Hi, we've entered the convenience-store automation contest, and I'd like you to design our entry: a toilet that cleans itself, both the rim of its bowl and the floor around and under it, so that store staff no longer have to. We need one machine this year. People must be able to sit on it: 1,500 N on the seat, with the seat's top 400 to 450 mm above the floor. The bowl may still hold a litre of water during a cleaning. On the floor it has to cover at least 900 mm across by 1,000 mm deep, soak up 300 ml of spilled liquid and get paper scraps into a box. One cleaning should take 45 seconds at most.

Our plot is 1,500 mm wide. The judges' test nozzle sits 690 mm above the floor, and the bowl's rim has to stay below it at all times. The venue gives us a 100 V AC socket, but no water and no drain. Everything that moves runs on 24 V, with 350 W in all. The floor gets wet, so no live mains terminal may lie open. An attendant starts each cleaning and needs an emergency stop within reach. If anything comes down on a foot, the foot must not feel more than 150 N. Keep the whole thing under 70 kg, so that four of us can lift it into place.

You have the university workshop with its lathes, mills, saws, welding bay, router and printers, and the usual outside firms for castings, sheet metal, moulded and formed plastics, rubber, finishing, circuit boards and catalogue parts.

---

**A low seat leaves no room underneath**

The seat's top may stand at most 450 mm high. A bowl with its seat is 340 mm deep, so its underside is then 110 mm above the floor. A pedestal would cover floor that has to be cleaned. A fixed hanging bowl leaves those 110 mm, too little for a cleaner with its motors and electrics. So the bowl rises.

The floor cleaner is 170 mm high over its relay. With 250 mm of travel the underside reaches 310 mm and clears it by 140 mm. The rim, 285 mm above the underside, stops at 595 mm, below the 690 mm nozzle.

**A portal that a sitter can't tip**

The bowl hangs in front of a portal 1,460 mm wide, and the cleaner crosses beneath it from left to right. A sitter on the front edge is 620 mm ahead of the posts. The feet reach 825 mm ahead, so the load stays inside them.

The frame is slotted aluminium profile, 30 x 60 mm. Welded steel tube of that size with a 2 mm wall weighs 2.7 kg/m against about 1.8. Over 9.4 m that adds about 8.5 kg, about all that the mass limit leaves. Profile also lets the rails and switches on the frame be shifted, which a single prototype needs. The crossbars lie with their 60 mm fore and aft, against the tipping load, so they are weaker against sag.

**Lifting 230 N, holding 1.7 kN**

The carriage with bowl and cover weighs about 220 N, and the litre adds 10 N. With a sitter that becomes 1.73 kN. A belt lift would hang this on a brake. A Tr18 x 4 screw has a lead angle of 4.6 degrees and locks itself at ordinary bronze friction, about 0.1 against the 0.08 it needs. It hangs from two angular contact bearings at the top, so the load pulls it straight.

The 1.1 N m motor drives it 1:1: 1.1 x 2π / 0.004 x 0.33 = 570 N, against 230 N even without the gas spring. At 750 rpm the bowl moves at 50 mm/s.

Four blocks on two size 20 rails take the tipping moment. A sitter on the front edge makes 1,500 N x 0.65 m over 162 mm between blocks, or 3.0 kN a block besides the carriage's own weight, against a rating of 17.8 kN. The M5 slot nuts behind the upper blocks are the more doubtful link. A block covers only one or two, so one may take all 3.0 kN, to be checked against the profile maker's limit.

A rigid nut would press the motor's force onto a foot. Here the carriage only rests on the nut, which can drop 70 mm away from it. A switch sees this and reverses the descent. A gas spring carries about 150 N of the carriage.

**Sitting on a plastic bowl**

The basin is rotationally moulded HDPE with a 5 mm wall: one closed skin, easy to wash. A hand-laid laminate would get by with lighter moulds, but needs two skins joined at the rim. The mould is a lot of tooling for one piece.

The skin alone is too soft for a sitter. In each hollow side a 12 mm aluminium bearer runs forward under the rim, screwed to a bar in the basin's side. With half the load on each tip, the worst section is 187 mm back, where the bearer is 40 mm deep: 750 x 187 x 6 / (12 x 40²) = 44 MPa. If one side takes it all, that doubles to 88 MPa, which 6061-T6 still carries, as it yields at about 240 MPa.

The seat and backrest are one vacuum-formed ABS cover, 3.5 mm thick, with a 5 mm liner bonded under the seat. Aluminium side rails inside the skirt reach down to the rim.

**Opening the cover, wiping the rim**

The cover opens 128 degrees. I estimate 4.3 kg with its centre 0.27 m from the hinge, so it needs up to 11 N m. The motor gives 13 N m, and sprockets of 10 and 12 teeth make that 15.6 N m. A worm gear would be smaller, but a trapped hand couldn't push it back. This planetary gearbox can be back-driven, and a brake holds it at rest. The 12 mm shaft has a bearing 15 mm from the sprocket, but its pin hole there is a weak spot at the drive's peak of 20 N m, which is to be tested. The chain then also bends it with 20 / 0.0184 = 1.1 kN, so the stress has to be worked out first.

The wiper is a foam pad on a plate that runs 295 mm along two rods in the cover. The pad's rear edge is bevelled, because the rim curves up there. One belt turns two screws, so both sides advance together. The drive gives 0.35 x 16/60 x 2π / 0.008 x 0.45 = 33 N. The pad's drag is unknown until tried.

**A long beam that must stay square**

The cleaner is a beam of four 20 x 20 mm rails. Pulled from the portal's end only, 27 N of drag at 0.57 m would twist it with 15 N m and rack its 160 mm shoe in the slot. So each end has a driven wheel: 2 x 0.5 N m / 0.036 m = 28 N. The shoe only guides, through an upright pin on which the beam can rise, fall and swing. The tyres carry about 48 N, so full thrust needs a friction of 0.58. The rear tyre runs 65 mm beyond the felt's end, where a wet floor may not give that. The grip has to be measured, and the beam weighted if the wheels slip.

Felt, 1,130 x 67 x 6 mm, leads the wheels and pushes scraps into a card tray. Its volume is 454 ml, so it must take up two thirds of that. At the tray a servo lifts the sheet 25 degrees, so nothing is dragged back. The wet holder needs about 0.2 N m and the servo gives 0.7. Behind the felt a foam roller lies on the floor with its own 8 N. That can ask for 0.2 N m at most, against 1.0 from its belt drive.

**Processes for one machine**

Profiles are sawn, plates and brackets laser-cut and bent, and the lift's and hinge's bearing seats turned or milled. Hoods, guards and sensor holders are sintered from nylon powder, which needs no tool and allows closed shapes. Only basin and cover need moulds. The cover's walls and the basin's inside taper for release. Motors, rails, screws, bearings, belts, chain and switches are bought.

**Power, wires and water**

The cord has an earth leakage breaker and enters a potted 24 V, 350 W supply through a gland, so no mains terminal is exposed. Two stop buttons, on portal and beam, drop one contactor. Lift and cover together peak near 10 A of the available 14.6 A.

Cables to the carriage loop over the top crossbar with slack for the travel. The wiper's lead enters through the backrest's top, near the hinge. The cleaner trails one lead over the floor. A rubber bung empties the bowl.

**Building and servicing it**

The lift's screw is built in between the crossbars first, then the portal goes onto its feet and gets the rails and the lift motor. The carriage, basin, cover and floor cleaner follow as finished groups. The gas spring's upper screw goes in after the cover and comes out before any of them is taken off: the bare carriage weighs only about 95 N, and the spring would push it up. Both are done with the bowl at its top. Even there the spring is 30 mm short of its full 685 mm, so a second person holds it down against about 120 N. With the bowl at its lowest it would shoot up by 280 mm. Bearers enter the basin from behind, through slots that the carriage plate then covers. Felt, foam sleeve and wiper pad are held by peelable tape and change without tools.

**Check against the brief**

- One machine: met.
- 1,500 N on the seat: to be tested. Watch the upper slot nuts, the screws at the bearers' roots, the crossbars' sag and the front 60 mm of rim, which the bearers don't reach. I expect the rim to sink a few millimetres.
- Seat height: met at 105 + 340 = 445 mm, as drawn. The lowest, 400 mm, leaves nothing for the rim's sinking, so the lift has to stop higher for sitting.
- Litre of water: met, 230 N against 570 N.
- Floor area: met, 950 x 1,130 mm, counted from the felt's front edge. The strip where the cleaner parks isn't wiped by the felt.
- 300 ml and scraps: to be tested.
- Rim cleaning: missed at the outer edge, to be tested elsewhere. The pad leaves out the outermost 10 mm of the rim. At the rear, pad and plate reach under the cover's back plate; if they ended 25 mm sooner, ahead of it, about 30 mm of the rim's rear ends would stay unwiped. The side rails leave no room for a wider pad: can you accept that staff wipe the outermost 10 mm by hand?
- 45 s: met on paper. Wiping takes 6 s, raising 5, two crossings 11.3 and lowering 5, about 27 s before starts and stops. The cover swings in 2.9 s while the bowl travels.
- 1,500 mm plot: met, by about 10 mm. The frame is 1,460 mm, and the stop button's leads bow out under 30 mm on the right, so they must not hang wider. They need a clip on the post, which isn't in the model yet.
- Rim under 690 mm: met, 595 mm.
- 100 V supply, 24 V, 350 W, no plumbing, closed mains: met, with a peak of 10 A x 24 V = 240 W.
- Emergency stop: met, two buttons. The portal's is 1 m above the floor and, centre to centre, about 130 mm from the start button's station.
- 150 N on a foot: to be tested. The spring's nominal force is 120 N, and compressed it pushes with about 150 N. With the litre aboard I expect 230 - 150 = 80 N, or 230 - 120 = 110 N if it gives only its nominal force. A spring of 80 N could leave 150 N, without any margin. One that has lost its gas leaves 230 N, so its force must be checked before use. Whether the empty bowl still sinks against the spring, with about 70 N left to draw it down, is to be tested. The nut's free drop covers feet up to 128 mm high. The felt's edge comes down with (3.3 + 0.2) N m / 0.067 m = 52 N at most, its own weight included.
- 70 kg: met by estimate, about 62 kg.

The machine can't be released for use until these tests are passed. It also has to wait for your answer about the rim.

Going up, the nut pushes the carriage directly, so a hand between a rail block and the stop above it isn't protected as a foot is. That gap is up to 250 mm high, so a nylon guard rides on each upper block and closes it right up to the stop. The cable loops hang about 4 mm or more in front of the guards. Whether they stay clear over the whole lift is to be tested. Inside, each guard passes the head of its stop's screw by only 1 mm, and sintered nylon of that length can warp by nearly as much, so this is to be tested too, before the lift first runs at full speed. Nothing senses a person, so the attendant must watch, and the bowl is lowered only while a button is held. A child on the seat could be carried up, so the start button is likewise held until the bowl is up, about 11 s with the wiping, and letting go stops it. Both buttons stand on the top crossbar beside the portal's stop button, where the attendant sees the seat. Near the floor behind the portal, the attendant would be looking away from it.

design.py (build123d, millimetres) builds the pieces and their assembly, and ends with product, the parts list, where each made piece names the folder of its shop programs. Its other words: bodies: what moves as one, the first standing still; joins: how the copies of a body hold; joints: a tree, each at 0 in the pose drawn; stops: copies that meet at the end of a range; couples: gears, screws, belts and cables; cables: drawn only; order: each copy with the way it comes from, and how far; show: about six seconds of the product at work; beside: lies by the product; seat: steadied by a rider; carries: the load of its use; yearly: how many are made in a year; spec: the ratings, loads, sizes and flows of such a product; drives: what moves each axis; tools: tool points with their payload. Part 1 of 6:

FILE: design.py
"""Restroom cleaning robot: a portal with a lifting bowl, a hinged seat with a rim wiper, and a floor cleaner."""
import functools
import math

from build123d import *

# The origin lies on the floor under the middle of the portal's front face. Sizes ending in _X, _Y or _Z are places in that frame.

RIGHT, LEFT, REAR, FRONT, UP, DOWN = (Vector(v) for v in [(1, 0, 0), (-1, 0, 0), (0, 1, 0), (0, -1, 0), (0, 0, 1), (0, 0, -1)])
ON, UNDER = (Align.CENTER, Align.CENTER, Align.MIN), (Align.CENTER, Align.CENTER, Align.MAX)
SIDES = (-1, 1)

# Slotted profiles: cell, slot opening, lip, room's width, room's upright depth, slot depth, core hole
SERIES_30 = (30, 8.2, 2.1, 16.5, 5.2, 9, 6.8)
SERIES_20 = (20, 6.2, 1.6, 11, 3.6, 6.5, 4.2)
CELL, DEPTH = 30, 60
SLOT_Y = (CELL / 2, DEPTH - CELL / 2)

# Portal
SPAN, PORTAL_Z, LOW_BAR_Z = 1400, 975, 190
POST_X = (SPAN + CELL) / 2
FOOT_L, FOOT_Y = 1060, -825
CAP_T, CAP_PEG, CAP_LAND, CAP_LEAD_IN = 2, 7, 1.5, 0.5
POST_L = PORTAL_Z - DEPTH - CAP_T
POST_HOLES = (LOW_BAR_Z - CELL / 2 - DEPTH, PORTAL_Z - CELL / 2 - DEPTH)
POST_SINK, BAR_THREAD = 9.5, 24  # M8 end screws
BRACE_LEG, BRACE_SCREW, BRACE_GRIP = 420, 24, 8
BRACE_L = BRACE_LEG * math.sqrt(2)
UPRIGHT_X, UPRIGHT_L = 105, PORTAL_Z - CELL - LOW_BAR_Z
BRACKET_L, BRACKET_W, BRACKET_T, BRACKET_HOLE = 60, 28, 6, 40
BUTTON_X, BUTTON_Y, BUTTON_Z = 662, 88, 972
BUTTON_BRACKET_W, BUTTON_BRACKET_L, BUTTON_BRACKET_H, BUTTON_BRACKET_T, BUTTON_SCREWS = 64, 52, 24, 3, 44

# Bowl, from the middle of its rear bottom edge
BOWL_W, BOWL_L, BOWL_H = 370, 530, 535
BOWL_Y, BOWL_Z = -90, 105
BOWL_CORNER, BOWL_EDGE, RIM_EDGE = 50, 3, 5
RIM_H, CHIN_L, CHIN_H = 285, 177, 90
CHEEK_TOP, CHEEK_FOOT, CHEEK_KNEE = 48, 76, 20
BASIN_WALL = 5
HOLLOW = [(BOWL_H + 20, 326, 513, 26), (225, 303, 501, 38), (35, 130, 280, 110)]  # height, width, front, back, with 2 degrees of draft
DRAIN_AT, RECESS_D, RECESS_H, WEEP_D, WEEP_X, WEEP_AT = -195, 64, 12, 6, 110, -60  # the sump's drain, and weep holes for the hollow wall
BUNG, BUNG_Z, BUNG_SQUEEZE = (32, 26, 25), 2, 0.3  # laboratory stopper: wide end, narrow end, length
HOLLOW_CORNER = 44
DRAFT = 1.2  # of the sides above the rim
COVER_LEANS = [(z, (z - RIM_H) * math.tan(math.radians(DRAFT))) for z in (RIM_H - 30, BOWL_H + 10)]
BASIN_LEANS = [(-10, 0), (RIM_H + 30, 0), COVER_LEANS[1]]
SEAT_H, COVER_WALL, COVER_EDGE, SEAM, RIM_PLAY = 340, 3.5, 5, 1.5, 0.1
BACK_TOP, BACK_FOOT, BACK_KNEE = 100, 140, 30
OPENING_W, OPENING_L, OPENING_AT, LIP_H, LIP_DRAW = 210, 245, -360, 25, 34
STRIP_W, STRIP_T, STRIP_L, STRIP_R, STRIP_PLAY = 30, 24, 360, 5, 0.1
STRIP_X, STRIP_Y, STRIP_Z = BOWL_W / 2 - 1.5, -124, 305
STRIP_ROOM = 4  # the basin hangs on each strip's top end; this room under the other, filled with silicone, lets the HDPE shrink and cool
STRIP_WINDOW_Z = STRIP_Z - STRIP_ROOM / 2
STUD_X, STUD_Z, SPACER_D, STUD_THREAD = STRIP_X - STRIP_T / 2, (335, 465), 12, 18
SPACER_L = BOWL_Y - STRIP_Y - STRIP_W / 2
BEARER_T, BEARER_L, BEARER_H, BEARER_TIP, BEARER_R, BEARER_PLAY = 12, 420, 65, 20, 6, 0.2  # in each hollow side, a bearer under the rim takes the sitter's weight to the strip
BEARER_Z = BOWL_Z + RIM_H - BASIN_WALL - BEARER_PLAY
BEARER_SCREW_Z, BEARER_THREAD = (350, 376), 18
BEARER_SLOT, BEARER_SLOT_Z = (BEARER_T + 1, BEARER_H + 7, 5), BEARER_Z - BEARER_H / 2  # width, height, corner; it lets the bearer in, and the carriage plate covers it

# Lift
LIFT = (-45, 205)
RAIL_L, RAIL_Z, RAIL_PITCH, RAIL_W, RAIL_H, RAIL_SINK = 490, 455, 60, 20, 17.5, 8.5
BLOCK_L, BLOCK_W, BLOCK_H, BLOCK_GAP, BLOCK_HOLES = 77.5, 44, 30, 4.6, (36, 32)
BLOCK_Z = (RAIL_Z - RAIL_L / 2 + BLOCK_L / 2 - LIFT[0], RAIL_Z + RAIL_L / 2 - BLOCK_L / 2 - LIFT[1])
BUFFER_D, BUFFER_H, BUFFER_STUD, STOP_POST_D, STOP_POST_L = 20, 25, 8, 14, 28
TAKE_UP = 1.5  # each way, in the slots by which a belt or chain is tensioned
PLATE_T, PLATE_W, PLATE_Z, WING_Z, PLATE_R = 10, 260, 262, (315, 485), 6
PLATE_Y = BOWL_Y + PLATE_T
WINDOW_W, WINDOW_Z = 130, (470, 585)
RISER_H, RISER_L, RISER_W, RISER_THREAD = -PLATE_Y - BLOCK_H, 50, 45, 12
RAIL_GUARD_W, RAIL_GUARD_Y, RAIL_GUARD_FOOT, RAIL_GUARD_GRIP, RAIL_GUARD_SCREW_Y = 28, -37.5, (38, 35), 15, (-45, -65)
RAIL_GUARD_Z = BLOCK_Z[1] + RISER_L / 2
RAIL_GUARD_L = RAIL_Z + RAIL_L / 2 - LIFT[0] - RAIL_GUARD_Z  # with the bowl at its lowest, it still reaches the stop
SCREW_Y, SCREW_D, SCREW_LEAD, JOURNAL_D, THREAD_Z = DEPTH / 2, 18, 4, 12, 290  # Tr18x4 has a root of 13.5, so the journals clean up
NUT_D, NUT_L, NUT_FLANGE_D, NUT_FLANGE_T, NUT_CIRCLE = 28, 36, 48, 10, 38
SHOULDER_L, FEELER_Y = 80, SCREW_Y - NUT_FLANGE_D / 2 - 1.2  # the nut can drop 70 on its shoulder screws, so the motor never presses on a foot up to 128 high
NUT_BLOCK_W, NUT_BLOCK_H, NUT_BLOCK_Z, NUT_BLOCK_HOLES, NUT_BLOCK_THREAD = 50, 40, 430, (32, 24), 18
NUT_BLOCK_L = SCREW_Y - PLATE_Y + NUT_BLOCK_W / 2
SPRING_X, SPRING_Z, STANDOFF_L, STANDOFF_AF, STANDOFF_STUD = 45, (LOW_BAR_Z - CELL / 2, 625), 35, 10, 8  # a gas spring takes 150 of the carriage's 220 N
SPRING_TUBE, SPRING_ROD, SPRING_EYE, SPRING_EYE_T, SPRING_NECK, SPRING_SHIM = (18, 342), (8, 337), 20, 9, 20, 1  # tube and rod: diameter, length
BEARING_6001, BEARING_688 = (12, 28, 8, 17.1), (8, 16, 5, 10.6)  # bore, outside, width, inner ring
SEAT_6001, SEAT_688, JOURNAL_FIT = BEARING_6001[1] - 0.02, BEARING_688[1] - 0.04, 0.006  # pressed outer rings sit in N7 (tighter in nylon), pressed inner rings on k5
HOUSING_D, HOUSING_H, HOUSING_FLOOR, HOUSING_MOUTH = 40, 45, 7, 22
HOUSING_FLANGE_D, HOUSING_FLANGE_T, HOUSING_HOLES = 74, 8, (50, CELL)
HANG_Z = PORTAL_Z - CELL - HOUSING_H + HOUSING_FLOOR
STEADY_Z = LOW_BAR_Z + HOUSING_H - HOUSING_FLOOR - BEARING_6001[2]
LOCK_NUT_H, FLAT_DEPTH = 10, 0.5
LIFT_MOTOR_Y, SHELF_Z, LIFT_MOTOR_CIRCLE, LIFT_PULLEY_Z = 115, 276, 45, 268
SHELF_T, SHELF_W, SHELF_L, SHELF_NOSE, SHELF_TOP, SHELF_SCREW_Z = 4, 240, 92, 80, 340, (297, 327)
GUARD_W, GUARD_Y, GUARD_H, GUARD_R, GUARD_LUG, GUARD_LUG_H, GUARD_MOUTH = 60, (5, 147), 35, 8, 14, 10, 18
GUARD_SCREW_X, GUARD_SCREW_Y = 38, (80, 124)
FLAG_X, FLAG_Z, FLAG_T, FLAG_H, FLAG_L, FLAG_FOOT, FLAG_HOLES = 58, 618, 2, 24, 105, 34, (15, 27)
HOLDER_T, HOLDER_L, HOLDER_H, HOLDER_GRIP, WASHER_T = 21, 56, 28, 6.5, 1.6
SWITCH_L, SWITCH_W, SWITCH_T, SWITCH_GRIP, SWITCH_HOLE = 28, 12, 7, 3, 6  # the hole lies off the middle, toward the lead
SWITCH_SPOT, TRIP, OVERRUN = 14, 3, 1  # from the hole to the sensing spot; an end switch trips before its stop, the overrun switch past it

# Seat hinge
HINGE_Y, HINGE_Z, OPEN = -108, 666, 128
SHAFT_D, SHAFT_L, PIN_D, PIN_L = 12, 304, 4, 28
HINGE_BLOCK_X, HINGE_BLOCK_T, HINGE_BLOCK_H, HINGE_BLOCK_NOSE, HINGE_BLOCK_R, HINGE_BLOCK_HOLES, HINGE_BLOCK_THREAD = 129, 16, 46, 20, 14, 36, 12
ARM_X, ARM_T, ARM_EYE, ARM_FOOT_W, ARM_FOOT_T, ARM_FOOT_Y, ARM_SCREW_Y, ARM_SCREWS = 143, 14, 28, 50, 5, (-178, -142), -158, 34
SHIM_T = 2  # of a pack under each arm, chosen from 0 to 4 so that the seat lies flat on the rim as moulded
SLEEVE_D, SLEEVE_L = 16, ARM_X - ARM_T / 2 - HINGE_BLOCK_X
HOOD_WALL = 2.5
HINGE_COVER_L, HINGE_COVER_D, HINGE_COVER_H, HINGE_COVER_Z, HINGE_BOSS_X, HINGE_BOSS_Z = 225, 46, 52, 641, 100, 683
HINGE_FLOOR_T, HINGE_FLOOR_L, VENT_X, VENT_SIZE = 2, 18, 8, (30, 4)
NOTCH_X, NOTCH_W, NOTCH_H, NOTCH_Z = 46, 32, 14, 656  # in the plate it goes deeper, for the seat switches' leads
CHAIN_X, CHAIN_PITCH, CHAIN_LINKS, SPROCKETS, CHAIN_C = -63, 9.525, 26, (12, 10), 71.4  # 06B-1
CHAIN_ROLLER, CHAIN_WIDTHS, CHAIN_H, TEETH_T = 6.35, (5.72, 10.7, 13.5), 8.26, 5.3  # widths between the plates, over them and over the pins
CHAIN_GAP, CHAIN_GAP_Z = 22, 636
SPROCKET_R = [CHAIN_PITCH / 2 / math.sin(math.pi / teeth) for teeth in SPROCKETS]
SPROCKET_HUBS = (25, 19, 13), (20, 13, 9)  # diameter; from the teeth to its end, and to its pin or set screw
HINGE_BLOCKS = [(-HINGE_BLOCK_X, LEFT), (HINGE_BLOCK_X, RIGHT), (CHAIN_X - CHAIN_GAP / 2, RIGHT)]  # where each seat opens; the third takes the chain's pull
SEAT_MOTOR_Y, SEAT_MOTOR_X, SEAT_SHAFT_D, SEAT_SHAFT_FLAT = HINGE_Y + CHAIN_C, -44, 12, 10.5
SEAT_MOTOR_BOX, SEAT_MOTOR_END, SEAT_MOTOR_CAN = (80, 56, 45), 22, (50, 105)
SEAT_MOTOR_HOLES = [(x, y) for x in (0, -27) for y in (-23, 23)]  # a key passes the chain to each
MOUNT_T, MOUNT_L, MOUNT_FOOT, MOUNT_Z, MOUNT_SCREW_X, MOUNT_SCREW_Z = 4, 74, 68, (613, HINGE_COVER_Z + HINGE_COVER_H), 10, (628, 680)
CHAIN_GUARD_Z, CHAIN_GUARD_LUG, CHAIN_GUARD_SCREW_X, CHAIN_GUARD_SCREWS = 631, (16, 6, 24), -85, 12
WIPER_CLIP_X, WIPER_LEAD_D = -118, 5
CAM_X, CAM_D, CAM_T, VANE_L, VANE_CHORD, VANE_LEAD = (0, 92), 19, 8, 14, 6.3, 76  # steel collars with a vane
VANE_PAST = 5

# Rim wiper
WIPE = 295
WIPER_Z, ROD_X, ROD_D, ROD_THREAD, LEAD_X, LEAD_D, LEAD_END, LEAD = 417, 157, 8, 14, 130, 8, 5, 8
SHEET_T = 3
BACK_PLATE_Y, BACK_PLATE_W, BACK_PLATE_Z, BACK_FLANGE_Y = -175, 346, 404, -143
BACK_PLATE_TOP = BOWL_Z + BOWL_H - COVER_WALL
BACK_WINDOWS, BACK_WINDOW = (-105, 105), (80, 70, 545)  # width, height, middle
PANEL_W, PANEL_Z, PANEL_T, PANEL_MOUTH, PANEL_STANDOFF = 296, (480, 628), 2, (220, 532), 25  # the splash panel in the backrest; its mouth: width, top
PANEL_SCREWS = [(side * x, z) for side in SIDES for x in (108, 136) for z in (590, 616)]
SIDE_RAIL_X, SIDE_RAIL_H, SIDE_RAIL_L, SIDE_FLANGE_X, SIDE_SCREW_X = 180.65, 24, 401, 146, 168.5
RUNNER_L, SCREW_PLAY = 370, 0.3  # each side rail reaches down to the rim, and bears the sitter
LINER_W, LINER_Y, LINER_T, LINER_R, LINER_GAP = 354, (-612, -262), 5, 43, 8  # doubles the seat from below
SIDE_RAIL_Y = BACK_PLATE_Y - SIDE_RAIL_L / 2
SKIRT_SCREW_Y = (-545, -502, -420, -374, -248, -204)
SKIRT_X = BOWL_W / 2 + 0.1 - (WIPER_Z - BOWL_Z - RIM_H) * math.tan(math.radians(DRAFT))
TIE_L, TIE_Y = 334, BACK_PLATE_Y - SIDE_RAIL_L
ROD_L = SIDE_RAIL_L - 2 * SHEET_T
SLIDER_L, SLIDER_W, SLIDER_H, SLIDER_ARM, SLIDER_SCREWS, BUMPER_L, BUSH_FLANGE = 78, 20, 31, 16, 50, 10, 1
SLIDER_Y = BACK_PLATE_Y - SHEET_T - BUMPER_L - BUSH_FLANGE - SLIDER_L / 2
WIPER_NUT_D, WIPER_NUT_CIRCLE, WIPER_NUT_T = 10.2, 16, 3.5
WIPER_W, WIPER_L, WIPER_Y, WIPER_R, PAD_T = 350, 145, -242.5, 40, 10  # the rim squeezes the pad by 1.5
PAD_BEVEL = (9, 5)  # length, height
WIPER_PLATE_Z = WIPER_Z - SLIDER_H / 2 - SHEET_T
WIPER_MOTOR_Z, WIPER_PULLEY_Y = 494, -170.5
WIPER_MOTOR_HOLES = [(x, y) for x in (13, -35) for y in (-15, 15)]
TARGET_W, TARGET_Y = 14, SLIDER_Y - 9
WIPER_SWITCH_Y = (TARGET_Y + TARGET_W / 2 - TRIP + SWITCH_SPOT, TARGET_Y - WIPE - TARGET_W / 2 + TRIP + SWITCH_SPOT)
GROMMET_HOLE, GROMMET_BORE, GROMMET_D, GROMMET_LIP = 12, 8, 16, 2
LEAD_HOLE_Y, LEAD_HOLE_D = -157, GROMMET_D + 1  # the wiper's lead leaves through the top of the backrest

# Toothed pulleys: pitch, teeth, bore, hub diameter; and by pitch: belt width, belt's back, pitch line above the tips, groove
LIFT_PULLEYS = (5, 20, JOURNAL_D, 24), (5, 20, 10, 24)
WIPER_PULLEYS = (3, 60, 8, 24), (3, 16, LEAD_END, 13)
ROLLER_PULLEYS = (3, 40, 10, 22), (3, 20, 6, 15)
BELTS = {5: (15, 1.7, 0.57, 3.2), 3: (9, 1.2, 0.38, 2)}
HUB_L, FLANGE_T = 7, 1.2
KEY_HOLE_D, KEY_HOLE_CIRCLE = 10, 40  # in the wiper motor's pulley: a key reaches the motor's screws through them

# Floor cleaner, from the middle of its beam on the floor
SWEEP, SHEET_LIFT = 1020, 25  # the sweep ends with the whole wiping sheet in the trash box
BEAM_X, BEAM_Y, BAY_L = -646, -555, 890  # the bay lies between the hoods
BAR, BAR_OUT, BAR_Z, BEAM_THREAD = 20, 40, (30, 100), 16
FLOOR_T = 2
WHEEL_D, RIM_D, TYRE_W, RIM_LIP, WHEEL_HUB_D, WHEEL_HUB_L, WHEEL_HOLES, WHEEL_HOLE_D = 72, 60, 12, 2, 18, 9, 39, 9
WHEEL_Z, WHEEL_GAP = FLOOR_T + WHEEL_D / 2, 4
GEAR_MOTOR_OFF, GEAR_MOTOR_CIRCLE, GEAR_MOTOR_SHAFT = 7, 31, 6
GEAR_MOTOR_HOLES = [(GEAR_MOTOR_CIRCLE / 2 * math.cos(math.radians(a)), GEAR_MOTOR_OFF + GEAR_MOTOR_CIRCLE / 2 * math.sin(math.radians(a))) for a in (90, 210, 330)]
DRIVE_L, DRIVE_W, DRIVE_FLANGE, DRIVE_Z, RELIEF_W, RELIEF_Z = 100, 54, 42, (16, 110), 4, 100
BEAM_L = BAY_L + 2 * (DRIVE_L - SHEET_T)  # under the hoods the rails run on to the wheels' motors
HOOD_W, HOOD_L, HOOD_TOP, HOOD_R, ARCH_W, ARCH_Z = 106, 109, 113, 6, 56, 80
HOOD_SCREWS = [(18, -67), (18, -83)]
ROLLER_D, ROLLER_L, TUBE_D, TUBE_WALL = 53, 830, 25, 1.5
ROLLER_Z = FLOOR_T + ROLLER_D / 2
FLOAT = (-2.5, 5.5)  # the roller lies on the floor with its own 8 N, and the tyres keep the other 48
CARRIER_W, CARRIER_T, CARRIER_Z, CARRIER_POST_D, CARRIER_EYE_D, CARRIER_THREAD = 58, 5, (15, 104), 10, 16, 14
CARRIER_POSTS = [(side * BAR_OUT, -7) for side in SIDES]
RAIL_SEAT_D, RAIL_SEAT_DEPTH = 7.5, SERIES_20[5]  # each post's screw bears on the floor of the rail's slot
CARRIER_POST_L, CARRIER_EYE_L = BAR_Z[1] - BAR_Z[0] - BAR - 0.5, BAR_Z[1] - BAR_Z[0] - BAR - FLOAT[1] + FLOAT[0]
LEAD_WAY_X, LEAD_WAY_Z, LEAD_WAY = 24, 56, (18, 8)  # slots for the motors' leads
TUBE_L = ROLLER_L - 1  # the stubs are set to length when they are bonded
STUB_PLUG, STUB_COLLAR, STUB_D, STUB_JOURNAL, STUB_FLAT = 15, 2, 10, 6, 8
STUB_L = (BAY_L - ROLLER_L) / 2 - BUSH_FLANGE
ROLLER_MOTOR_Z, ROLLER_PULLEY_AT = ROLLER_Z + 48.6, 441.5
DECK_T, DECK_L, DECK_SCREW_AT = 2, 836, (-360, 0, 355, 405)
DECK_Z = BAR_Z[1] - BAR / 2
RELAY_AT, RELAY_SCREWS, FUSE_AT, FUSE_SCREWS, BOARD_AT, KNOB_AT = -240, 70, 190, 24, -60, 380
STRIP_AT, TERMINAL_SCREWS, POLE_PITCH = (-365, 280), 88, 7.62
POLES = ("TX", "RX", "stop 1 out", "stop 1 back", "stop 2 out", "stop 2 back", "coil", "0 V", "+24 V", "cleaner")  # of every terminal strip
PLATE_GRIP, SIDE_X = 6, BAR_OUT + BAR / 2
TILT_X, TILT_Z = 73, 42
SERVO_AT, SERVO_L, SERVO_HOLES, HORN_T, HORN_CIRCLE = 65, 36, [(y, z) for y in (74, 92) for z in (50, 70)], 5, 16
SERVO_PLATE_AT, SERVO_PLATE_SCREW_AT, LEAD_CLIP_AT = (-95, 115), (-80, 25), 103
PIVOT_AT, PIVOT_W, PIVOT_RIB, PIVOT_SCREW, DOWEL_D, DOWEL_L = (-240, 230), 26, 10, 18, 6, 20
BUSH_PRESS, BUSH_L, BUSH_BARB = 0.04, 10, 0.4
FINGER_T, FINGER_EYE, FINGER_TOE, FINGER_SCREW_H, FINGER_PLAY = 8, 12, 118, 9, 0.5
FINGER_AT = (PIVOT_AT[0] - FINGER_PLAY, SERVO_AT - HORN_T, PIVOT_AT[1] - FINGER_PLAY)
ANGLE_W, ANGLE_T, WIPE_L, WIPE_AT, WIPE_W, WIPE_T = 15, 2, 1130, -70, 67, 6  # 454 ml of felt, which holds 380
BACKING_W, BACKING_T, RAKE = 60, 1.5, 2  # raked toe down, so that a bump lifts the sheet and not the wheels
SHEET_DROP = (TILT_Z - FLOOR_T - WIPE_W * math.sin(math.radians(RAKE))) / math.cos(math.radians(RAKE))
STRIP_DROP = SHEET_DROP - WIPE_T - BACKING_T
RAIL_PLATE_AT, RAIL_PLATE, RAIL_PLATE_SCREWS = -332, (96, 18, 2), 70
PARK_PAD_Y, PARK_PAD = -800, (16, 4)  # the front wheel drives the beam against it at each parking, which squares it
# The guide leads the cleaner by one upright pin, on which it is free to rise, fall and swing
GUIDE_T, GUIDE_W, GUIDE_Z, VANE_Y, SHOE_SCREWS = 4, 60, 151, (5, 56), 36
KING_D, KING_THREAD, KING_FLOAT, KING_SWING, KING_BUSH_D, KING_EYE_D, KING_EYE_L = 12, 14, 5, 5, 14, 24, 52
KING_CLIP, KING_GROOVE_W = (9, 18.5, 1.1), 1.15  # DIN 6799: groove, outside, thickness
KING_TOP = GUIDE_Z - GUIDE_T
KING_GROOVE = KING_EYE_L + 2 * (BUSH_FLANGE + KING_FLOAT)
KING_L, KING_EYE_Z = KING_GROOVE + 2.6, KING_TOP - KING_FLOAT - BUSH_FLANGE
GUIDE_FOOT_T, GUIDE_FOOT_Y, GUIDE_RIB = 7, (-70, -15), 20
GUIDE_SCREWS = [(side * BAR_OUT, y) for side in SIDES for y in (-60, -25)]
SHOE_L, SHOE_W, SHOE_NECK, SHOE_HEAD, SHOE_HEAD_T, SHOE_PLAY = 160, 20, 7.8, 15, 2.4, 0.15

# Floor sheet, trash box and electrics
FLOOR_X, FLOOR_Y = (-698, 445), (-1245, 60)
CARD_T, TRAY_W, TRAY_H, TRAY_LIP, TRAY_L = 2, 168, 120, 36, 1228
END_WALL_X = (455, 625)
BASE_X, BASE_Y, BASE_T = (-220, 530), (130, 660), 9
STATION_X = 540  # the button station stands on the top crossbar, beside the stop button
EAR_T = 3
SUPPLY, CONTACTOR, SAFETY_RELAY, STATION, FUSE_BLOCK = (120, 130, 115), (45, 76, 78), (48, 84, 70), (70, 120, 50), (36, 70, 58)  # width, depth, height
BASE_UNITS = {"Power supply": (364, 360, SUPPLY), "Contactor": (70, 400, CONTACTOR), "Safety relay": (10, 400, SAFETY_RELAY),
              "Fuse block": (150, 400, FUSE_BLOCK)}
TERMINALS = {"Power supply": (("+24 V", "0 V", "+24 V stop", "0 V stop", "earth"), ()),  # front row and rear row, from the left; none carries mains
             "Contactor": (("A2", "A1", "0 V in", "+24 V in"), ("21", "22", "0 V out", "+24 V out")),
             "Safety relay": (("A1", "13", "A2", "14"), ("S11", "S12", "S21", "S22", "S33", "S34")),
             "Fuse block": (("1 A out", "1 A in"), ("7.5 A out", "7.5 A in")), "Button station": ((), ())}
GLAND_AT, GLAND_D, GLAND_L, GLAND_THREAD = (40, 40), 16, 25, 8  # on the supply's back
BASE_BOARD_AT, BASE_STRIP_AT = (-55, 420), (60, 520)
BOARD_W, BOARD_L, BOARD_T, BOARD_SPACER = 56, 200, 1.6, 10
BOARD_HOLES = [(x, y) for x in (-95, -32, 32, 95) for y in (-23.5, 23.5)]
CHANNEL_X, PORT_Y = (-48, -16, 16), 22  # each bridge has its motor terminal at one edge and its sensor socket at the other
PORTS = {"supply": (-93, 0), "brake": (44, PORT_Y), "link": (62, PORT_Y), "servo": (78, PORT_Y), "extra": (62, -PORT_Y), "buttons": (80, -PORT_Y),
         **{f"motor {k}": (x, PORT_Y) for k, x in enumerate(CHANNEL_X, 1)}, **{f"sensors {k}": (x, -PORT_Y) for k, x in enumerate(CHANNEL_X, 1)}, "nut": (44, -PORT_Y)}
BREAKER_AT, BREAKER, PLUG_L, SLEEVE_NECK = (254, 956), (76, 36, 28), 40, 22
CORD_D, CLIP_REACH, EARTH_X = 7, 9, 400
CLIP_AT = (BASE_UNITS["Power supply"][0] + GLAND_AT[0] - CLIP_REACH, 600)
LIFT_CLIP_AT, LOOP_X = (6, 235), (24, -40)  # clips for the lift's cable, and for the two that loop over the crossbar

# ISO metric threads and screws
PITCH = {3: 0.5, 4: 0.7, 5: 0.8, 6: 1, 8: 1.25}
CLEAR = {3: 3.4, 4: 4.5, 5: 5.5, 6: 6.6, 8: 9}
HEAD = {3: 5.5, 4: 7, 5: 8.5, 6: 10, 8: 13}
KEY = {3: 2.5, 4: 3, 5: 4, 6: 5, 8: 6}
CLINCH = {3: (4.2, 6.3, 1.5), 4: (5.4, 7.9, 2)}  # self-clinching nuts: hole, body, height
SUNK_HEAD, PILOT = 2.24, 2.3  # a countersunk head is 2.24 d across; pilot hole of the 2.9 tapping screw


# ---------------------------------------------------------------- features that many pieces share

def at(x, y, z, up=UP, along=None):
    """A place whose own z points along up, and whose own x along along."""
    return Location(Plane((x, y, z), x_dir=along or (REAR if abs(up.X) > 0.9 else RIGHT), z_dir=up))


def grid(pitches, x=0, y=0):
    return [(x + a * pitches[0] / 2, y + b * pitches[1] / 2) for a in SIDES for b in SIDES]


def ring(diameter, count, first=0):
    return [(diameter / 2 * math.cos(a), diameter / 2 * math.sin(a)) for a in (math.radians(first + 360 * k / count) for k in range(count))]


def bore(d, depth):
    Cylinder(d / 2, depth, align=UNDER, mode=Mode.SUBTRACT)


def tapped(d, depth):
    """A blind thread, drilled three pitches deeper."""
    bore(d, depth)
    bore(d - PITCH[d], depth + 3 * PITCH[d])


def countersunk(d, depth):
    bore(CLEAR[d], depth)
    Cone(0, SUNK_HEAD * d / 2, SUNK_HEAD * d / 2, align=UNDER, mode=Mode.SUBTRACT)


def take_up_slots(places, d, turn):
    """Holes that are drawn out to slots, along x or turned from it."""
    with BuildSketch() as slots:
        with Locations(*places):
            SlotCenterToCenter(2 * TAKE_UP, d, rotation=turn)
    return slots.sketch


def wrap(wheels, grow=0):
    """The outline of a taut band round wheels (x, y, radius), taken anticlockwise."""
    runs = []
    for (x0, y0, r0), (x1, y1, r1) in zip(wheels, wheels[1:] + wheels[:1]):
        turn = math.atan2(y1 - y0, x1 - x0) - math.acos((r0 - r1) / math.hypot(x1 - x0, y1 - y0))
        out = Vector(math.cos(turn), math.sin(turn))
        runs.append((Vector(x0, y0) + out * (r0 + grow), Vector(x1, y1) + out * (r1 + grow)))
    with BuildSketch() as outline:
        with BuildLine():
            for (start, end), (onward, _) in zip(runs, runs[1:] + runs[:1]):
                Line(start, end)
                TangentArc(end, onward, tangent=end - start)
        make_face()
    return outline.sketch


def folded(points, thickness):
    """The section of a sheet whose middle runs through points, bent at an inner radius of one thickness."""
    with BuildSketch() as section:
        with BuildLine() as middle:
            FilletPolyline(*points, radius=1.5 * thickness)
        add(Face(Wire([*(left := middle.wire().offset_2d(thickness / 2, side=Side.LEFT, closed=False)).edges(),
                       *(right := middle.wire().offset_2d(thickness / 2, side=Side.RIGHT, closed=False)).edges(),
                       *(Edge.make_line(end, min((right @ 0, right @ 1), key=lambda p: (p - end).length)) for end in (left @ 0, left @ 1))])))
    return section.sketch


def slotted(series, cells):
    """The section of a slotted profile, one cell wide and one or two deep."""
    cell, opening, lip, room, upright, deep, core = series
    half = [(opening / 2, 1), (opening / 2, -lip), (room / 2, -lip), (room / 2, -upright), (room / 2 - deep + upright, -deep)]
    middles = [(k - (cells - 1) / 2) * cell for k in range(cells)]
    slots = [Location((side * cell / 2, y), -90 * side) for y in middles for side in SIDES] + [Location((0, side * cells * cell / 2), 90 - 90 * side) for side in SIDES]
    with BuildSketch() as section:
        RectangleRounded(cell, cells * cell, cell / 20)
        with Locations(*slots):
            Polygon(*half[::-1], *[(-x, y) for x, y in half], align=None, mode=Mode.SUBTRACT)
        with Locations(*[(0, y) for y in middles]):
            Circle(core / 2, mode=Mode.SUBTRACT)
        if cells > 1:
            quarter = [(13, 4.8), (8.8, 4.8), (4, 9.4)]  # the void between the two cores
            void = quarter + [(-x, y) for x, y in quarter[::-1]]
            Polygon(*void, *[(-x, -y) for x, y in void], align=None, mode=Mode.SUBTRACT)
    return section.sketch


def creases(part):
    """The edges at which two faces meet at an angle."""
    found = []
    for edge in part.edges():
        normals = [face.normal_at(edge @ 0.5) for face in part.faces() if edge in face.edges()]
        if len(normals) == 2 and normals[0].get_angle(normals[1]) > 8:
            found.append(edge)
    return found


# ---------------------------------------------------------------- portal

def make_post():
    with BuildPart() as post:
        extrude(slotted(SERIES_30, 2), amount=POST_L, dir=UP)
        with Locations(*[at(CELL / 2, side * CELL / 2, z, RIGHT) for side in SIDES for z in POST_HOLES]):
            bore(CLEAR[8], CELL)
            bore(HEAD[8] + 1, POST_SINK)
    return post.part


def make_crossbar():
    with BuildPart() as bar:
        extrude(slotted(SERIES_30, 2), amount=SPAN, dir=UP)
        with Locations(*[at(0, side * CELL / 2, z, way) for side in SIDES for z, way in ((0, DOWN), (SPAN, UP))]):
            bore(8, BAR_THREAD)
    return bar.part


def make_foot():
    with BuildPart() as foot:
        extrude(slotted(SERIES_30, 2), amount=FOOT_L, dir=UP)
    return foot.part


def make_upright():
    with BuildPart() as upright:
        extrude(slotted(SERIES_30, 2), amount=UPRIGHT_L, dir=UP)
    return upright.part


def brace_seats():
    """Where the brace's two screws bear, square to its mitred ends."""
    return [at(0, DEPTH / 2, end * BRACE_L / 2, Vector(0, 1, -end).normalized()) * Pos(0, end * BRACE_SCREW, BRACE_GRIP) for end in SIDES]


def make_brace():
    with BuildPart() as brace:
        extrude(slotted(SERIES_30, 2), amount=BRACE_L / 2, both=True)
        for end in SIDES:
            split(bisect_by=Plane((0, DEPTH / 2, end * BRACE_L / 2), z_dir=(0, 1, -end)))
        with Locations(*brace_seats()):
            bore(CLEAR[6], BRACE_GRIP)
            Cylinder(HEAD[6] / 2 + 0.5, CELL, align=ON, mode=Mode.SUBTRACT)
    return brace.part


def make_button_bracket():
    t, drop = BUTTON_BRACKET_T, BUTTON_Z - PORTAL_Z + CELL / 2
    with BuildPart() as bracket:
        extrude(Plane.YZ * folded([(t / 2, -BUTTON_BRACKET_H), (t / 2, -t / 2), (BUTTON_BRACKET_L, -t / 2)], t), amount=BUTTON_BRACKET_W / 2, both=True)
        with Locations((0, BUTTON_Y - DEPTH, 0)):
            bore(22.3, t)  # IEC 60947-5-1 panel hole
        with Locations(*[at(side * BUTTON_SCREWS / 2, t, -drop, REAR) for side in SIDES]):
            bore(CLEAR[6], t)
    return bracket.part


# ---------------------------------------------------------------- lift

def make_screw_housing():
    seat = SEAT_6001 / 2
    with BuildPart() as housing:
        with BuildSketch(Plane.XZ) as half:
            Polygon((seat, 0), (HOUSING_FLANGE_D / 2, 0), (HOUSING_FLANGE_D / 2, HOUSING_FLANGE_T), (HOUSING_D / 2, HOUSING_FLANGE_T), (HOUSING_D / 2, HOUSING_H),
                    (HOUSING_MOUTH / 2, HOUSING_H), (HOUSING_MOUTH / 2, HOUSING_H - HOUSING_FLOOR), (seat, HOUSING_H - HOUSING_FLOOR), align=None)
            chamfer([half.vertices().sort_by_distance(corner)[0] for corner in ((seat, 0), (HOUSING_D / 2, HOUSING_H))], 1)
        revolve(axis=Axis.Z)
        with Locations(*[(x, y, HOUSING_FLANGE_T) for x, y in grid(HOUSING_HOLES)]):
            bore(CLEAR[6], HOUSING_FLANGE_T)
    return housing.part


LIFT_MOTOR_HOLES = ring(LIFT_MOTOR_CIRCLE, 4)  # two beside the belt, one between its runs and one behind it


def shelf_plan(start):
    """The motor shelf from above, narrowing toward its nose."""
    with BuildSketch() as plan:
        half = [(SHELF_W / 2, start), (SHELF_W / 2, 24), (SHELF_NOSE / 2, SHELF_L)]
        Polygon(*half, *[(-x, y) for x, y in half[::-1]], align=None)
        with Locations((0, LIFT_MOTOR_Y - DEPTH)):
            add(take_up_slots([(0, 0)], 28.5, 90), mode=Mode.SUBTRACT)
            add(take_up_slots(LIFT_MOTOR_HOLES, CLEAR[5], 90), mode=Mode.SUBTRACT)
    return plan.sketch


def make_motor_shelf():
    t = SHELF_T
    with BuildPart() as shelf:
        extrude(Plane.YZ * folded([(t / 2, SHELF_TOP - SHELF_Z), (t / 2, -t / 2), (SHELF_L, -t / 2)], t), amount=SHELF_W / 2, both=True)
        extrude(shelf_plan(0), amount=SHELF_W, both=True, mode=Mode.INTERSECT)
        with Locations(*[at(side * UPRIGHT_X, t, z - SHELF_Z, REAR) for side in SIDES for z in SHELF_SCREW_Z]):
            bore(CLEAR[6], t)
        with Locations(*[(side * GUARD_SCREW_X, y - DEPTH) for side in SIDES for y in GUARD_SCREW_Y]):
            bore(CLEAR[3], t)
    return shelf.part


def make_right_guard():
    """One half of the lift belt's guard; it hangs under the motor shelf, which is its roof at the motor's end."""
    front, rear = GUARD_Y
    with BuildPart() as guard:
        with BuildSketch():
            with Locations((0, front)):
                RectangleRounded(GUARD_W, rear - front, GUARD_R, align=(Align.CENTER, Align.MIN))
        extrude(amount=-GUARD_H)
        with Locations(*[(GUARD_W / 2 - 1, y) for y in GUARD_SCREW_Y]):
            Box(GUARD_LUG, GUARD_LUG, GUARD_LUG_H, align=(Align.MIN, Align.CENTER, Align.MAX))
        for start, roof in ((front + HOOD_WALL, HOOD_WALL), (DEPTH + 2 * SHELF_T, 0)):
            with BuildSketch(Plane.XY.offset(-roof)):
                with Locations((0, start)):
                    RectangleRounded(GUARD_W - 2 * HOOD_WALL, rear - HOOD_WALL - start, GUARD_R - HOOD_WALL, align=(Align.CENTER, Align.MIN))
            extrude(amount=roof + HOOD_WALL - GUARD_H, mode=Mode.SUBTRACT)
        with Locations((0, SCREW_Y), (0, LIFT_MOTOR_Y)):
            bore(GUARD_MOUTH, GUARD_H)
        with Locations(*[(GUARD_SCREW_X, y) for y in GUARD_SCREW_Y]):
            bore(PILOT, GUARD_LUG_H)
        split(bisect_by=Plane.YZ.offset(0.2))
    return guard.part


def make_left_guard():
    with BuildPart() as guard:
        add(mirror(make_right_guard(), about=Plane.YZ, mode=Mode.PRIVATE))
    return guard.part


# The carriage plate's holes, as (x, height above the floor)
RISER_HOLES = [hole for side in SIDES for z in BLOCK_Z for hole in grid(BLOCK_HOLES[::-1], side * UPRIGHT_X, z)]
RISER_FIXINGS = [(side * UPRIGHT_X + way * BLOCK_HOLES[1] / 2, z) for side in SIDES for z in BLOCK_Z for way in SIDES]
NUT_BLOCK_SCREWS = grid(NUT_BLOCK_HOLES, 0, NUT_BLOCK_Z)
STUDS = [(side * STUD_X, z) for side in SIDES for z in STUD_Z]
HINGE_BLOCK_SCREWS = [(x - way.X * HINGE_BLOCK_T / 2, HINGE_Z + side * HINGE_BLOCK_HOLES / 2) for x, way in HINGE_BLOCKS for side in SIDES]
HINGE_BOSSES = [(side * HINGE_BOSS_X, HINGE_BOSS_Z) for side in SIDES]
MOUNT_SCREWS = [(MOUNT_SCREW_X, z) for z in MOUNT_SCREW_Z]
FLAG_SCREWS = [(side * (FLAG_X + x), FLAG_Z) for side in SIDES for x in FLAG_HOLES]
CAM_SWITCH_SCREWS = [(x - side * SWITCH_SPOT, HINGE_Z) for x, side in zip(CAM_X, SIDES)]
CHAIN_GUARD_HOLES = [(CHAIN_GUARD_SCREW_X, HINGE_Z + side * CHAIN_GUARD_SCREWS / 2) for side in SIDES]
PLATE_HOLES = {"sunk": {5: RISER_HOLES + RISER_FIXINGS, 6: NUT_BLOCK_SCREWS}, "clear": {3: HINGE_BOSSES, 4: HINGE_BLOCK_SCREWS, 6: STUDS},
               "tapped": {3: CAM_SWITCH_SCREWS + [(WIPER_CLIP_X, HINGE_Z)], 4: FLAG_SCREWS + CHAIN_GUARD_HOLES, 5: MOUNT_SCREWS, 6: [(SPRING_X, SPRING_Z[1])]}}


def carriage_outline():
    with BuildSketch() as outline:
        for width, (low, high) in ((PLATE_W, (PLATE_Z, HINGE_Z + HINGE_BLOCK_H / 2)), (BOWL_W, WING_Z)):
            with Locations((0, (low + high) / 2)):
                Rectangle(width, high - low)
        with Locations((0, sum(WINDOW_Z) / 2)):
            Rectangle(WINDOW_W, WINDOW_Z[1] - WINDOW_Z[0], mode=Mode.SUBTRACT)
        for x, z, width in ((CHAIN_X, CHAIN_GAP_Z, CHAIN_GAP), (NOTCH_X, NOTCH_Z, NOTCH_W)):
            with Locations((x, z)):
                Rectangle(width, PLATE_W, align=(Align.CENTER, Align.MIN), mode=Mode.SUBTRACT)
        fillet([v for v in outline.vertices() if v.Y < HINGE_Z], PLATE_R)
    return outline.sketch


def make_carriage_plate():
    with BuildPart() as plate:
        extrude(carriage_outline(), amount=PLATE_T)
        for kind, sizes in PLATE_HOLES.items():
            for d, holes in sizes.items():
                with Locations(*[(x, y, PLATE_T) for x, y in holes]):
                    if kind == "sunk":
                        countersunk(d, PLATE_T)
                    else:
                        bore(CLEAR[d] if kind == "clear" else d, PLATE_T)
    return plate.part


def make_riser():
    with BuildPart() as riser:
        Box(RISER_L, RISER_W, RISER_H, align=UNDER)
        with Locations(*grid(BLOCK_HOLES)):
            bore(CLEAR[5], RISER_H)
        with GridLocations(1, BLOCK_HOLES[1], 1, 2):
            tapped(5, RISER_THREAD)
        with Locations(*[at(RISER_L / 2, 0, PLATE_Y - y, RIGHT) for y in RAIL_GUARD_SCREW_Y]):  # for the rail guard, on the upper two
            tapped(4, RISER_THREAD)
    return riser.part


def make_rail_guard():
    """It rides on an upper riser and keeps hands out between the rail block and the stop above it."""
    corner, (deep, high) = (Align.CENTER, Align.MIN, Align.MIN), RAIL_GUARD_FOOT
    with BuildPart() as guard:
        with Locations((0, RAIL_GUARD_Y, 0)):
            Box(RAIL_GUARD_W, -RAIL_GUARD_Y - 2, RAIL_GUARD_L, align=corner)
        with Locations((0, RAIL_GUARD_Y + HOOD_WALL, 0)):
            Box(RAIL_GUARD_W - 2 * HOOD_WALL, DEPTH, RAIL_GUARD_L, align=corner, mode=Mode.SUBTRACT)
            Box(2 * RAIL_GUARD_W, DEPTH, (BLOCK_L - RISER_L) / 2 + 1.5, align=corner, mode=Mode.SUBTRACT)  # room for the block's end
            Box(RAIL_GUARD_W, deep, high, align=(Align.CENTER, Align.MAX, Align.MIN))
        with Locations(*[(0, y, high) for y in RAIL_GUARD_SCREW_Y]):
            bore(CLEAR[4], high)
            bore(HEAD[4] + 1, high - RAIL_GUARD_GRIP)
    return guard.part


def make_nut_block():
    with BuildPart() as block:
        with Locations((0, NUT_BLOCK_W / 2, 0)):
            Box(NUT_BLOCK_W, NUT_BLOCK_L, NUT_BLOCK_H, align=(Align.CENTER, Align.MAX, Align.MAX))
        bore(NUT_D + 0.1, NUT_BLOCK_H)
        chamfer(block.edges().filter_by(GeomType.CIRCLE).sort_by(Axis.Z)[-1], 0.5)
        with Locations(*ring(NUT_CIRCLE, 4, 45)):
            tapped(5, 12)
        with Locations((0, FEELER_Y - SCREW_Y - SWITCH_L / 2 - SWITCH_HOLE)):
            tapped(3, 9)
        with Locations(*[at(x, PLATE_Y - SCREW_Y, z, FRONT) for x, z in grid(NUT_BLOCK_HOLES, 0, -NUT_BLOCK_H / 2)]):
            tapped(6, NUT_BLOCK_THREAD)
    return block.part


def make_stop_post():
    with BuildPart() as post:
        Cylinder(STOP_POST_D / 2, STOP_POST_L, align=UNDER)
        chamfer(post.edges().filter_by(GeomType.CIRCLE), 0.5)
        bore(CLEAR[6], STOP_POST_L)
    return post.part


def make_flag():
    t = FLAG_T
    with BuildPart() as flag:
        extrude(folded([(FLAG_FOOT, t / 2), (t / 2, t / 2), (t / 2, FLAG_L)], t), amount=FLAG_H / 2, both=True)
        with Locations(*[at(x, t, 0, REAR) for x in FLAG_HOLES]):
            bore(CLEAR[4], t)
    return flag.part


def make_switch_holder():
    with BuildPart() as holder:
        with BuildSketch():
            with Locations((HOLDER_L / 2, 0)):
                RectangleRounded(HOLDER_L, HOLDER_H, 3)
        extrude(amount=HOLDER_T)
        with Locations((SLOT_Y[1], 0, HOLDER_T)):
            bore(CLEAR[6], HOLDER_T)
            bore(HEAD[6] + 3, HOLDER_T - HOLDER_GRIP)
        with Locations((SWITCH_L / 2 + SWITCH_HOLE, 0, HOLDER_T)):
            bore(PILOT, HOLDER_T)
    return holder.part


# ---------------------------------------------------------------- bowl

def bowl_block(inset, leans):
    """The bowl's plan, lofted through rows of (height, lean of the sides); it runs on past the back."""
    with BuildPart() as block:
        for z, lean in leans:
            with BuildSketch(Plane.XY.offset(z)) as plan:
                with Locations((0, 10)):
                    Rectangle(BOWL_W - 2 * (inset + lean), BOWL_L + 10 - inset - lean, align=(Align.CENTER, Align.MAX))
                fillet(plan.vertices().group_by(Axis.Y)[0], BOWL_CORNER - inset - lean)
        loft(ruled=True)
    return block.part


@functools.cache
def bowl_hollow():
    """The room in the basin: a closed back, a thin rim and a funnel to the sump."""
    with BuildPart() as hollow:
        for z, width, front, back in HOLLOW:
            with BuildSketch(Plane.XY.offset(z)):
                with Locations((0, -(front + back) / 2)):
                    RectangleRounded(width, front - back, HOLLOW_CORNER)
        loft(ruled=True)
    return hollow.part


def bung_radius(z):
    wide, narrow, length = BUNG
    return (wide - (wide - narrow) * (z - BUNG_Z) / length) / 2


def drain(grow):
    """The tapered way from the sump, and the recess that hides its bung."""
    top, roof, seat = HOLLOW[-1][0] + 5, RECESS_H + grow, grow - BUNG_SQUEEZE / 2
    with BuildPart() as way:
        with BuildSketch(Plane.XZ) as half:
            Polygon((0, -1), (RECESS_D / 2 + grow + 1, -1), (RECESS_D / 2 + grow, roof), (bung_radius(roof) + seat, roof), (bung_radius(top) + seat, top), (0, top), align=None)
            fillet(half.vertices().sort_by_distance((RECESS_D / 2 + grow, roof))[0], BOWL_EDGE + grow)
        revolve(axis=Axis.Z)
    return Pos(0, DRAIN_AT, 0) * way.part


@functools.cache
def basin_body(inset=0):
    """The basin as a solid; with an inset, the air shut in its wall."""
    with BuildSketch(Plane.YZ) as side:
        Polygon((0, 0), (0, BOWL_H), (-CHEEK_TOP, BOWL_H), (-CHEEK_FOOT, RIM_H), (-BOWL_L - 20, RIM_H), (-BOWL_L - 20, CHIN_H * (1 + 20 / CHIN_L)), (CHIN_L - BOWL_L, 0), align=None)
        fillet(side.vertices().sort_by_distance((-CHEEK_FOOT, RIM_H))[0], CHEEK_KNEE)
        fillet(side.vertices().sort_by_distance((-CHEEK_TOP, BOWL_H))[0], COVER_EDGE + 3.5)
        if inset:
            offset(amount=-inset, kind=Kind.INTERSECTION)
    with BuildPart() as body:
        extrude(side.sketch, amount=BOWL_W, both=True)
        add(bowl_block(inset, BASIN_LEANS), mode=Mode.INTERSECT)
        if inset:
            add(offset(bowl_hollow(), amount=inset, mode=Mode.PRIVATE), mode=Mode.SUBTRACT)
            add(drain(inset), mode=Mode.SUBTRACT)
            fillet(creases(body.part), inset / 2)
        else:
            fillet(creases(body.part), BOWL_EDGE)
            add(bowl_hollow(), mode=Mode.SUBTRACT)
            fillet([edge for edge in creases(body.part) if edge.center().Z > RIM_H - 1], RIM_EDGE)
            add(drain(0), mode=Mode.SUBTRACT)
    return body.part


def strip_outline(grow=0, longer=0):
    with BuildSketch() as outline:
        RectangleRounded(STRIP_W + 2 * grow, STRIP_L + 2 * grow + longer, STRIP_R + grow)
    return outline.sketch


def bearer_slot():
    with BuildSketch() as slot:
        RectangleRounded(*BEARER_SLOT)
    return slot.sketch


def make_basin():
    with BuildPart() as basin:
        add(basin_body())
        add(basin_body(BASIN_WALL), mode=Mode.SUBTRACT)
        for side in SIDES:
            window = at(side * BOWL_W / 2, STRIP_Y - BOWL_Y, STRIP_WINDOW_Z - BOWL_Z, RIGHT * side)
            extrude(window * strip_outline(STRIP_PLAY, STRIP_ROOM), amount=-2 * BASIN_WALL, mode=Mode.SUBTRACT)
            extrude(at(side * STUD_X, 0, BEARER_SLOT_Z - BOWL_Z, REAR) * bearer_slot(), amount=-BASIN_WALL - 2, mode=Mode.SUBTRACT)
        with Locations(*[at(side * STUD_X, 0, STUD_Z[1] - BOWL_Z, REAR) for side in SIDES]):  # the lower spacers pass through the slots
            bore(SPACER_D + 0.2, BASIN_WALL + 2)
        with Locations(*[at(side * WEEP_X, WEEP_AT, 0, DOWN) for side in SIDES]):
            bore(WEEP_D, BASIN_WALL + 2)
    return basin.part


def make_side_strip():
    with BuildPart() as strip:
        extrude(strip_outline(), amount=STRIP_T / 2, both=True)
        with Locations(*[at(STRIP_W / 2, z - STRIP_Z, 0, RIGHT) for z in STUD_Z]):
            tapped(6, STUD_THREAD)
        with Locations(*[at(STRIP_W / 2, z - STRIP_Z, 0, RIGHT) for z in BEARER_SCREW_Z]):
            bore(CLEAR[6], STRIP_W)
    return strip.part


def bearer_outline():
    """From the side: the rim lies on the edge along x, and the root stands on the strip."""
    with BuildSketch() as outline:
        Polygon((0, 0), (BEARER_L, 0), (BEARER_L, BEARER_TIP), (0, BEARER_H), align=None)
        fillet(outline.vertices().group_by(Axis.X)[-1], BEARER_R)
    return outline.sketch


def make_rim_bearer():
    with BuildPart() as bearer:
        extrude(bearer_outline(), amount=BEARER_T)
        with Locations(*[at(0, BEARER_Z - z, BEARER_T / 2, LEFT) for z in BEARER_SCREW_Z]):
            tapped(6, BEARER_THREAD)
    return bearer.part


def make_strip_spacer():
    with BuildPart() as spacer:
        Cylinder(SPACER_D / 2, SPACER_L, align=UNDER)
        chamfer(spacer.edges().filter_by(GeomType.CIRCLE), 0.5)
        bore(CLEAR[6], SPACER_L)
    return spacer.part

@functools.cache
def cover_body(inset=0):
    """The seat and backrest as a solid that runs on below the rim; with the wall as inset, the forming tool."""
    with BuildSketch(Plane.YZ) as side:
        Polygon((0, RIM_H - 20), (0, BOWL_H), (-BACK_TOP, BOWL_H), (-BACK_FOOT, SEAT_H), (-BOWL_L - 20, SEAT_H), (-BOWL_L - 20, RIM_H - 20), align=None)
        fillet(side.vertices().sort_by_distance((-BACK_FOOT, SEAT_H))[0], BACK_KNEE)
        fillet(side.vertices().sort_by_distance((-BACK_TOP, BOWL_H))[0], COVER_EDGE + 3)
        if inset:
            offset(amount=-inset, kind=Kind.INTERSECTION)
    with BuildPart() as body:
        extrude(side.sketch, amount=BOWL_W, both=True)
        add(bowl_block(inset, COVER_LEANS), mode=Mode.INTERSECT)
        for depth in (-LIP_H, LIP_DRAW + inset):
            with BuildSketch(Plane.XY.offset(SEAT_H - depth)):
                with Locations((0, OPENING_AT)):
                    grow = inset + (LIP_H - depth) * math.tan(math.radians(2 * DRAFT))
                    Ellipse(OPENING_W / 2 + grow, OPENING_L / 2 + grow)
        loft(ruled=True, mode=Mode.SUBTRACT)
        fillet([edge for edge in creases(body.part) if edge.bounding_box().min.Z > SEAT_H - inset - 1 and edge.center().Y < -inset - 1], COVER_EDGE - 0.7 * inset)
    return body.part


def cover_trim():
    """What is cut off the formed sheet, seen from the side: all below the rim and behind the seam."""
    with BuildSketch() as trim:
        Polygon((20, 0), (20, BOWL_H + 25), (-CHEEK_TOP - SEAM + 25 * (CHEEK_FOOT - CHEEK_TOP) / (BOWL_H - RIM_H), BOWL_H + 25), (-CHEEK_FOOT - SEAM, RIM_H + RIM_PLAY), (-BOWL_L - 20, RIM_H + RIM_PLAY), (-BOWL_L - 20, 0), align=None)
        fillet(trim.vertices().sort_by_distance((-CHEEK_FOOT, RIM_H))[0], CHEEK_KNEE)
    return trim.sketch


ARM_SCREW_X = [side * ARM_X + way * ARM_SCREWS / 2 for side in SIDES for way in SIDES]


def make_seat_cover():
    with BuildPart() as cover:
        add(cover_body())
        add(cover_body(COVER_WALL), mode=Mode.SUBTRACT)
        extrude(Plane.YZ * cover_trim(), amount=BOWL_W, both=True, mode=Mode.SUBTRACT)
        with BuildSketch(Plane.XY.offset(SEAT_H - LIP_H)):
            with Locations((0, OPENING_AT)):
                Ellipse(OPENING_W / 2 + 10, OPENING_L / 2 + 10)
        extrude(amount=-LIP_H, mode=Mode.SUBTRACT)
        with Locations(*[at(side * SKIRT_X, y - BOWL_Y, WIPER_Z - BOWL_Z, RIGHT * side) for side in SIDES for y in SKIRT_SCREW_Y]):
            countersunk(3, 2 * COVER_WALL)
        with Locations(*[(x, ARM_SCREW_Y - BOWL_Y, BOWL_H) for x in ARM_SCREW_X]):
            bore(CLEAR[4], 2 * COVER_WALL)
        with Locations((0, LEAD_HOLE_Y - BOWL_Y, BOWL_H)):
            bore(LEAD_HOLE_D, 2 * COVER_WALL)
    return cover.part


def make_seat_liner():
    with BuildPart() as liner:
        with BuildSketch() as outline:
            with Locations((0, sum(LINER_Y) / 2)):
                Rectangle(LINER_W, LINER_Y[1] - LINER_Y[0])
            fillet(outline.vertices().group_by(Axis.Y)[0], LINER_R)
            fillet(outline.vertices().group_by(Axis.Y)[-1], 5)
            with Locations((0, BOWL_Y + OPENING_AT)):
                Ellipse(OPENING_W / 2 + LINER_GAP, OPENING_L / 2 + LINER_GAP, mode=Mode.SUBTRACT)
        extrude(amount=-LINER_T)
    return liner.part


# ---------------------------------------------------------------- seat hinge

def hinge_block_outline():
    with BuildSketch() as outline:
        with Locations((BOWL_Y - HINGE_Y, 0)):
            Rectangle(BOWL_Y - HINGE_Y + HINGE_BLOCK_NOSE, HINGE_BLOCK_H, align=(Align.MAX, Align.CENTER))
        fillet(outline.vertices().group_by(Axis.X)[0], HINGE_BLOCK_R)
    return outline.sketch


def make_hinge_block():
    with BuildPart() as block:
        extrude(hinge_block_outline(), amount=-HINGE_BLOCK_T)
        bore(SEAT_6001, BEARING_6001[2])
        chamfer(block.faces().sort_by(Axis.Z)[-1].inner_wires().edges(), 0.5)
        bore(HOUSING_MOUTH, HINGE_BLOCK_T)
        with Locations(*[at(BOWL_Y - HINGE_Y, side * HINGE_BLOCK_HOLES / 2, -HINGE_BLOCK_T / 2, RIGHT) for side in SIDES]):
            tapped(4, HINGE_BLOCK_THREAD)
    return block.part


ARM_SOLE = BOWL_Z + BOWL_H + SHIM_T - HINGE_Z
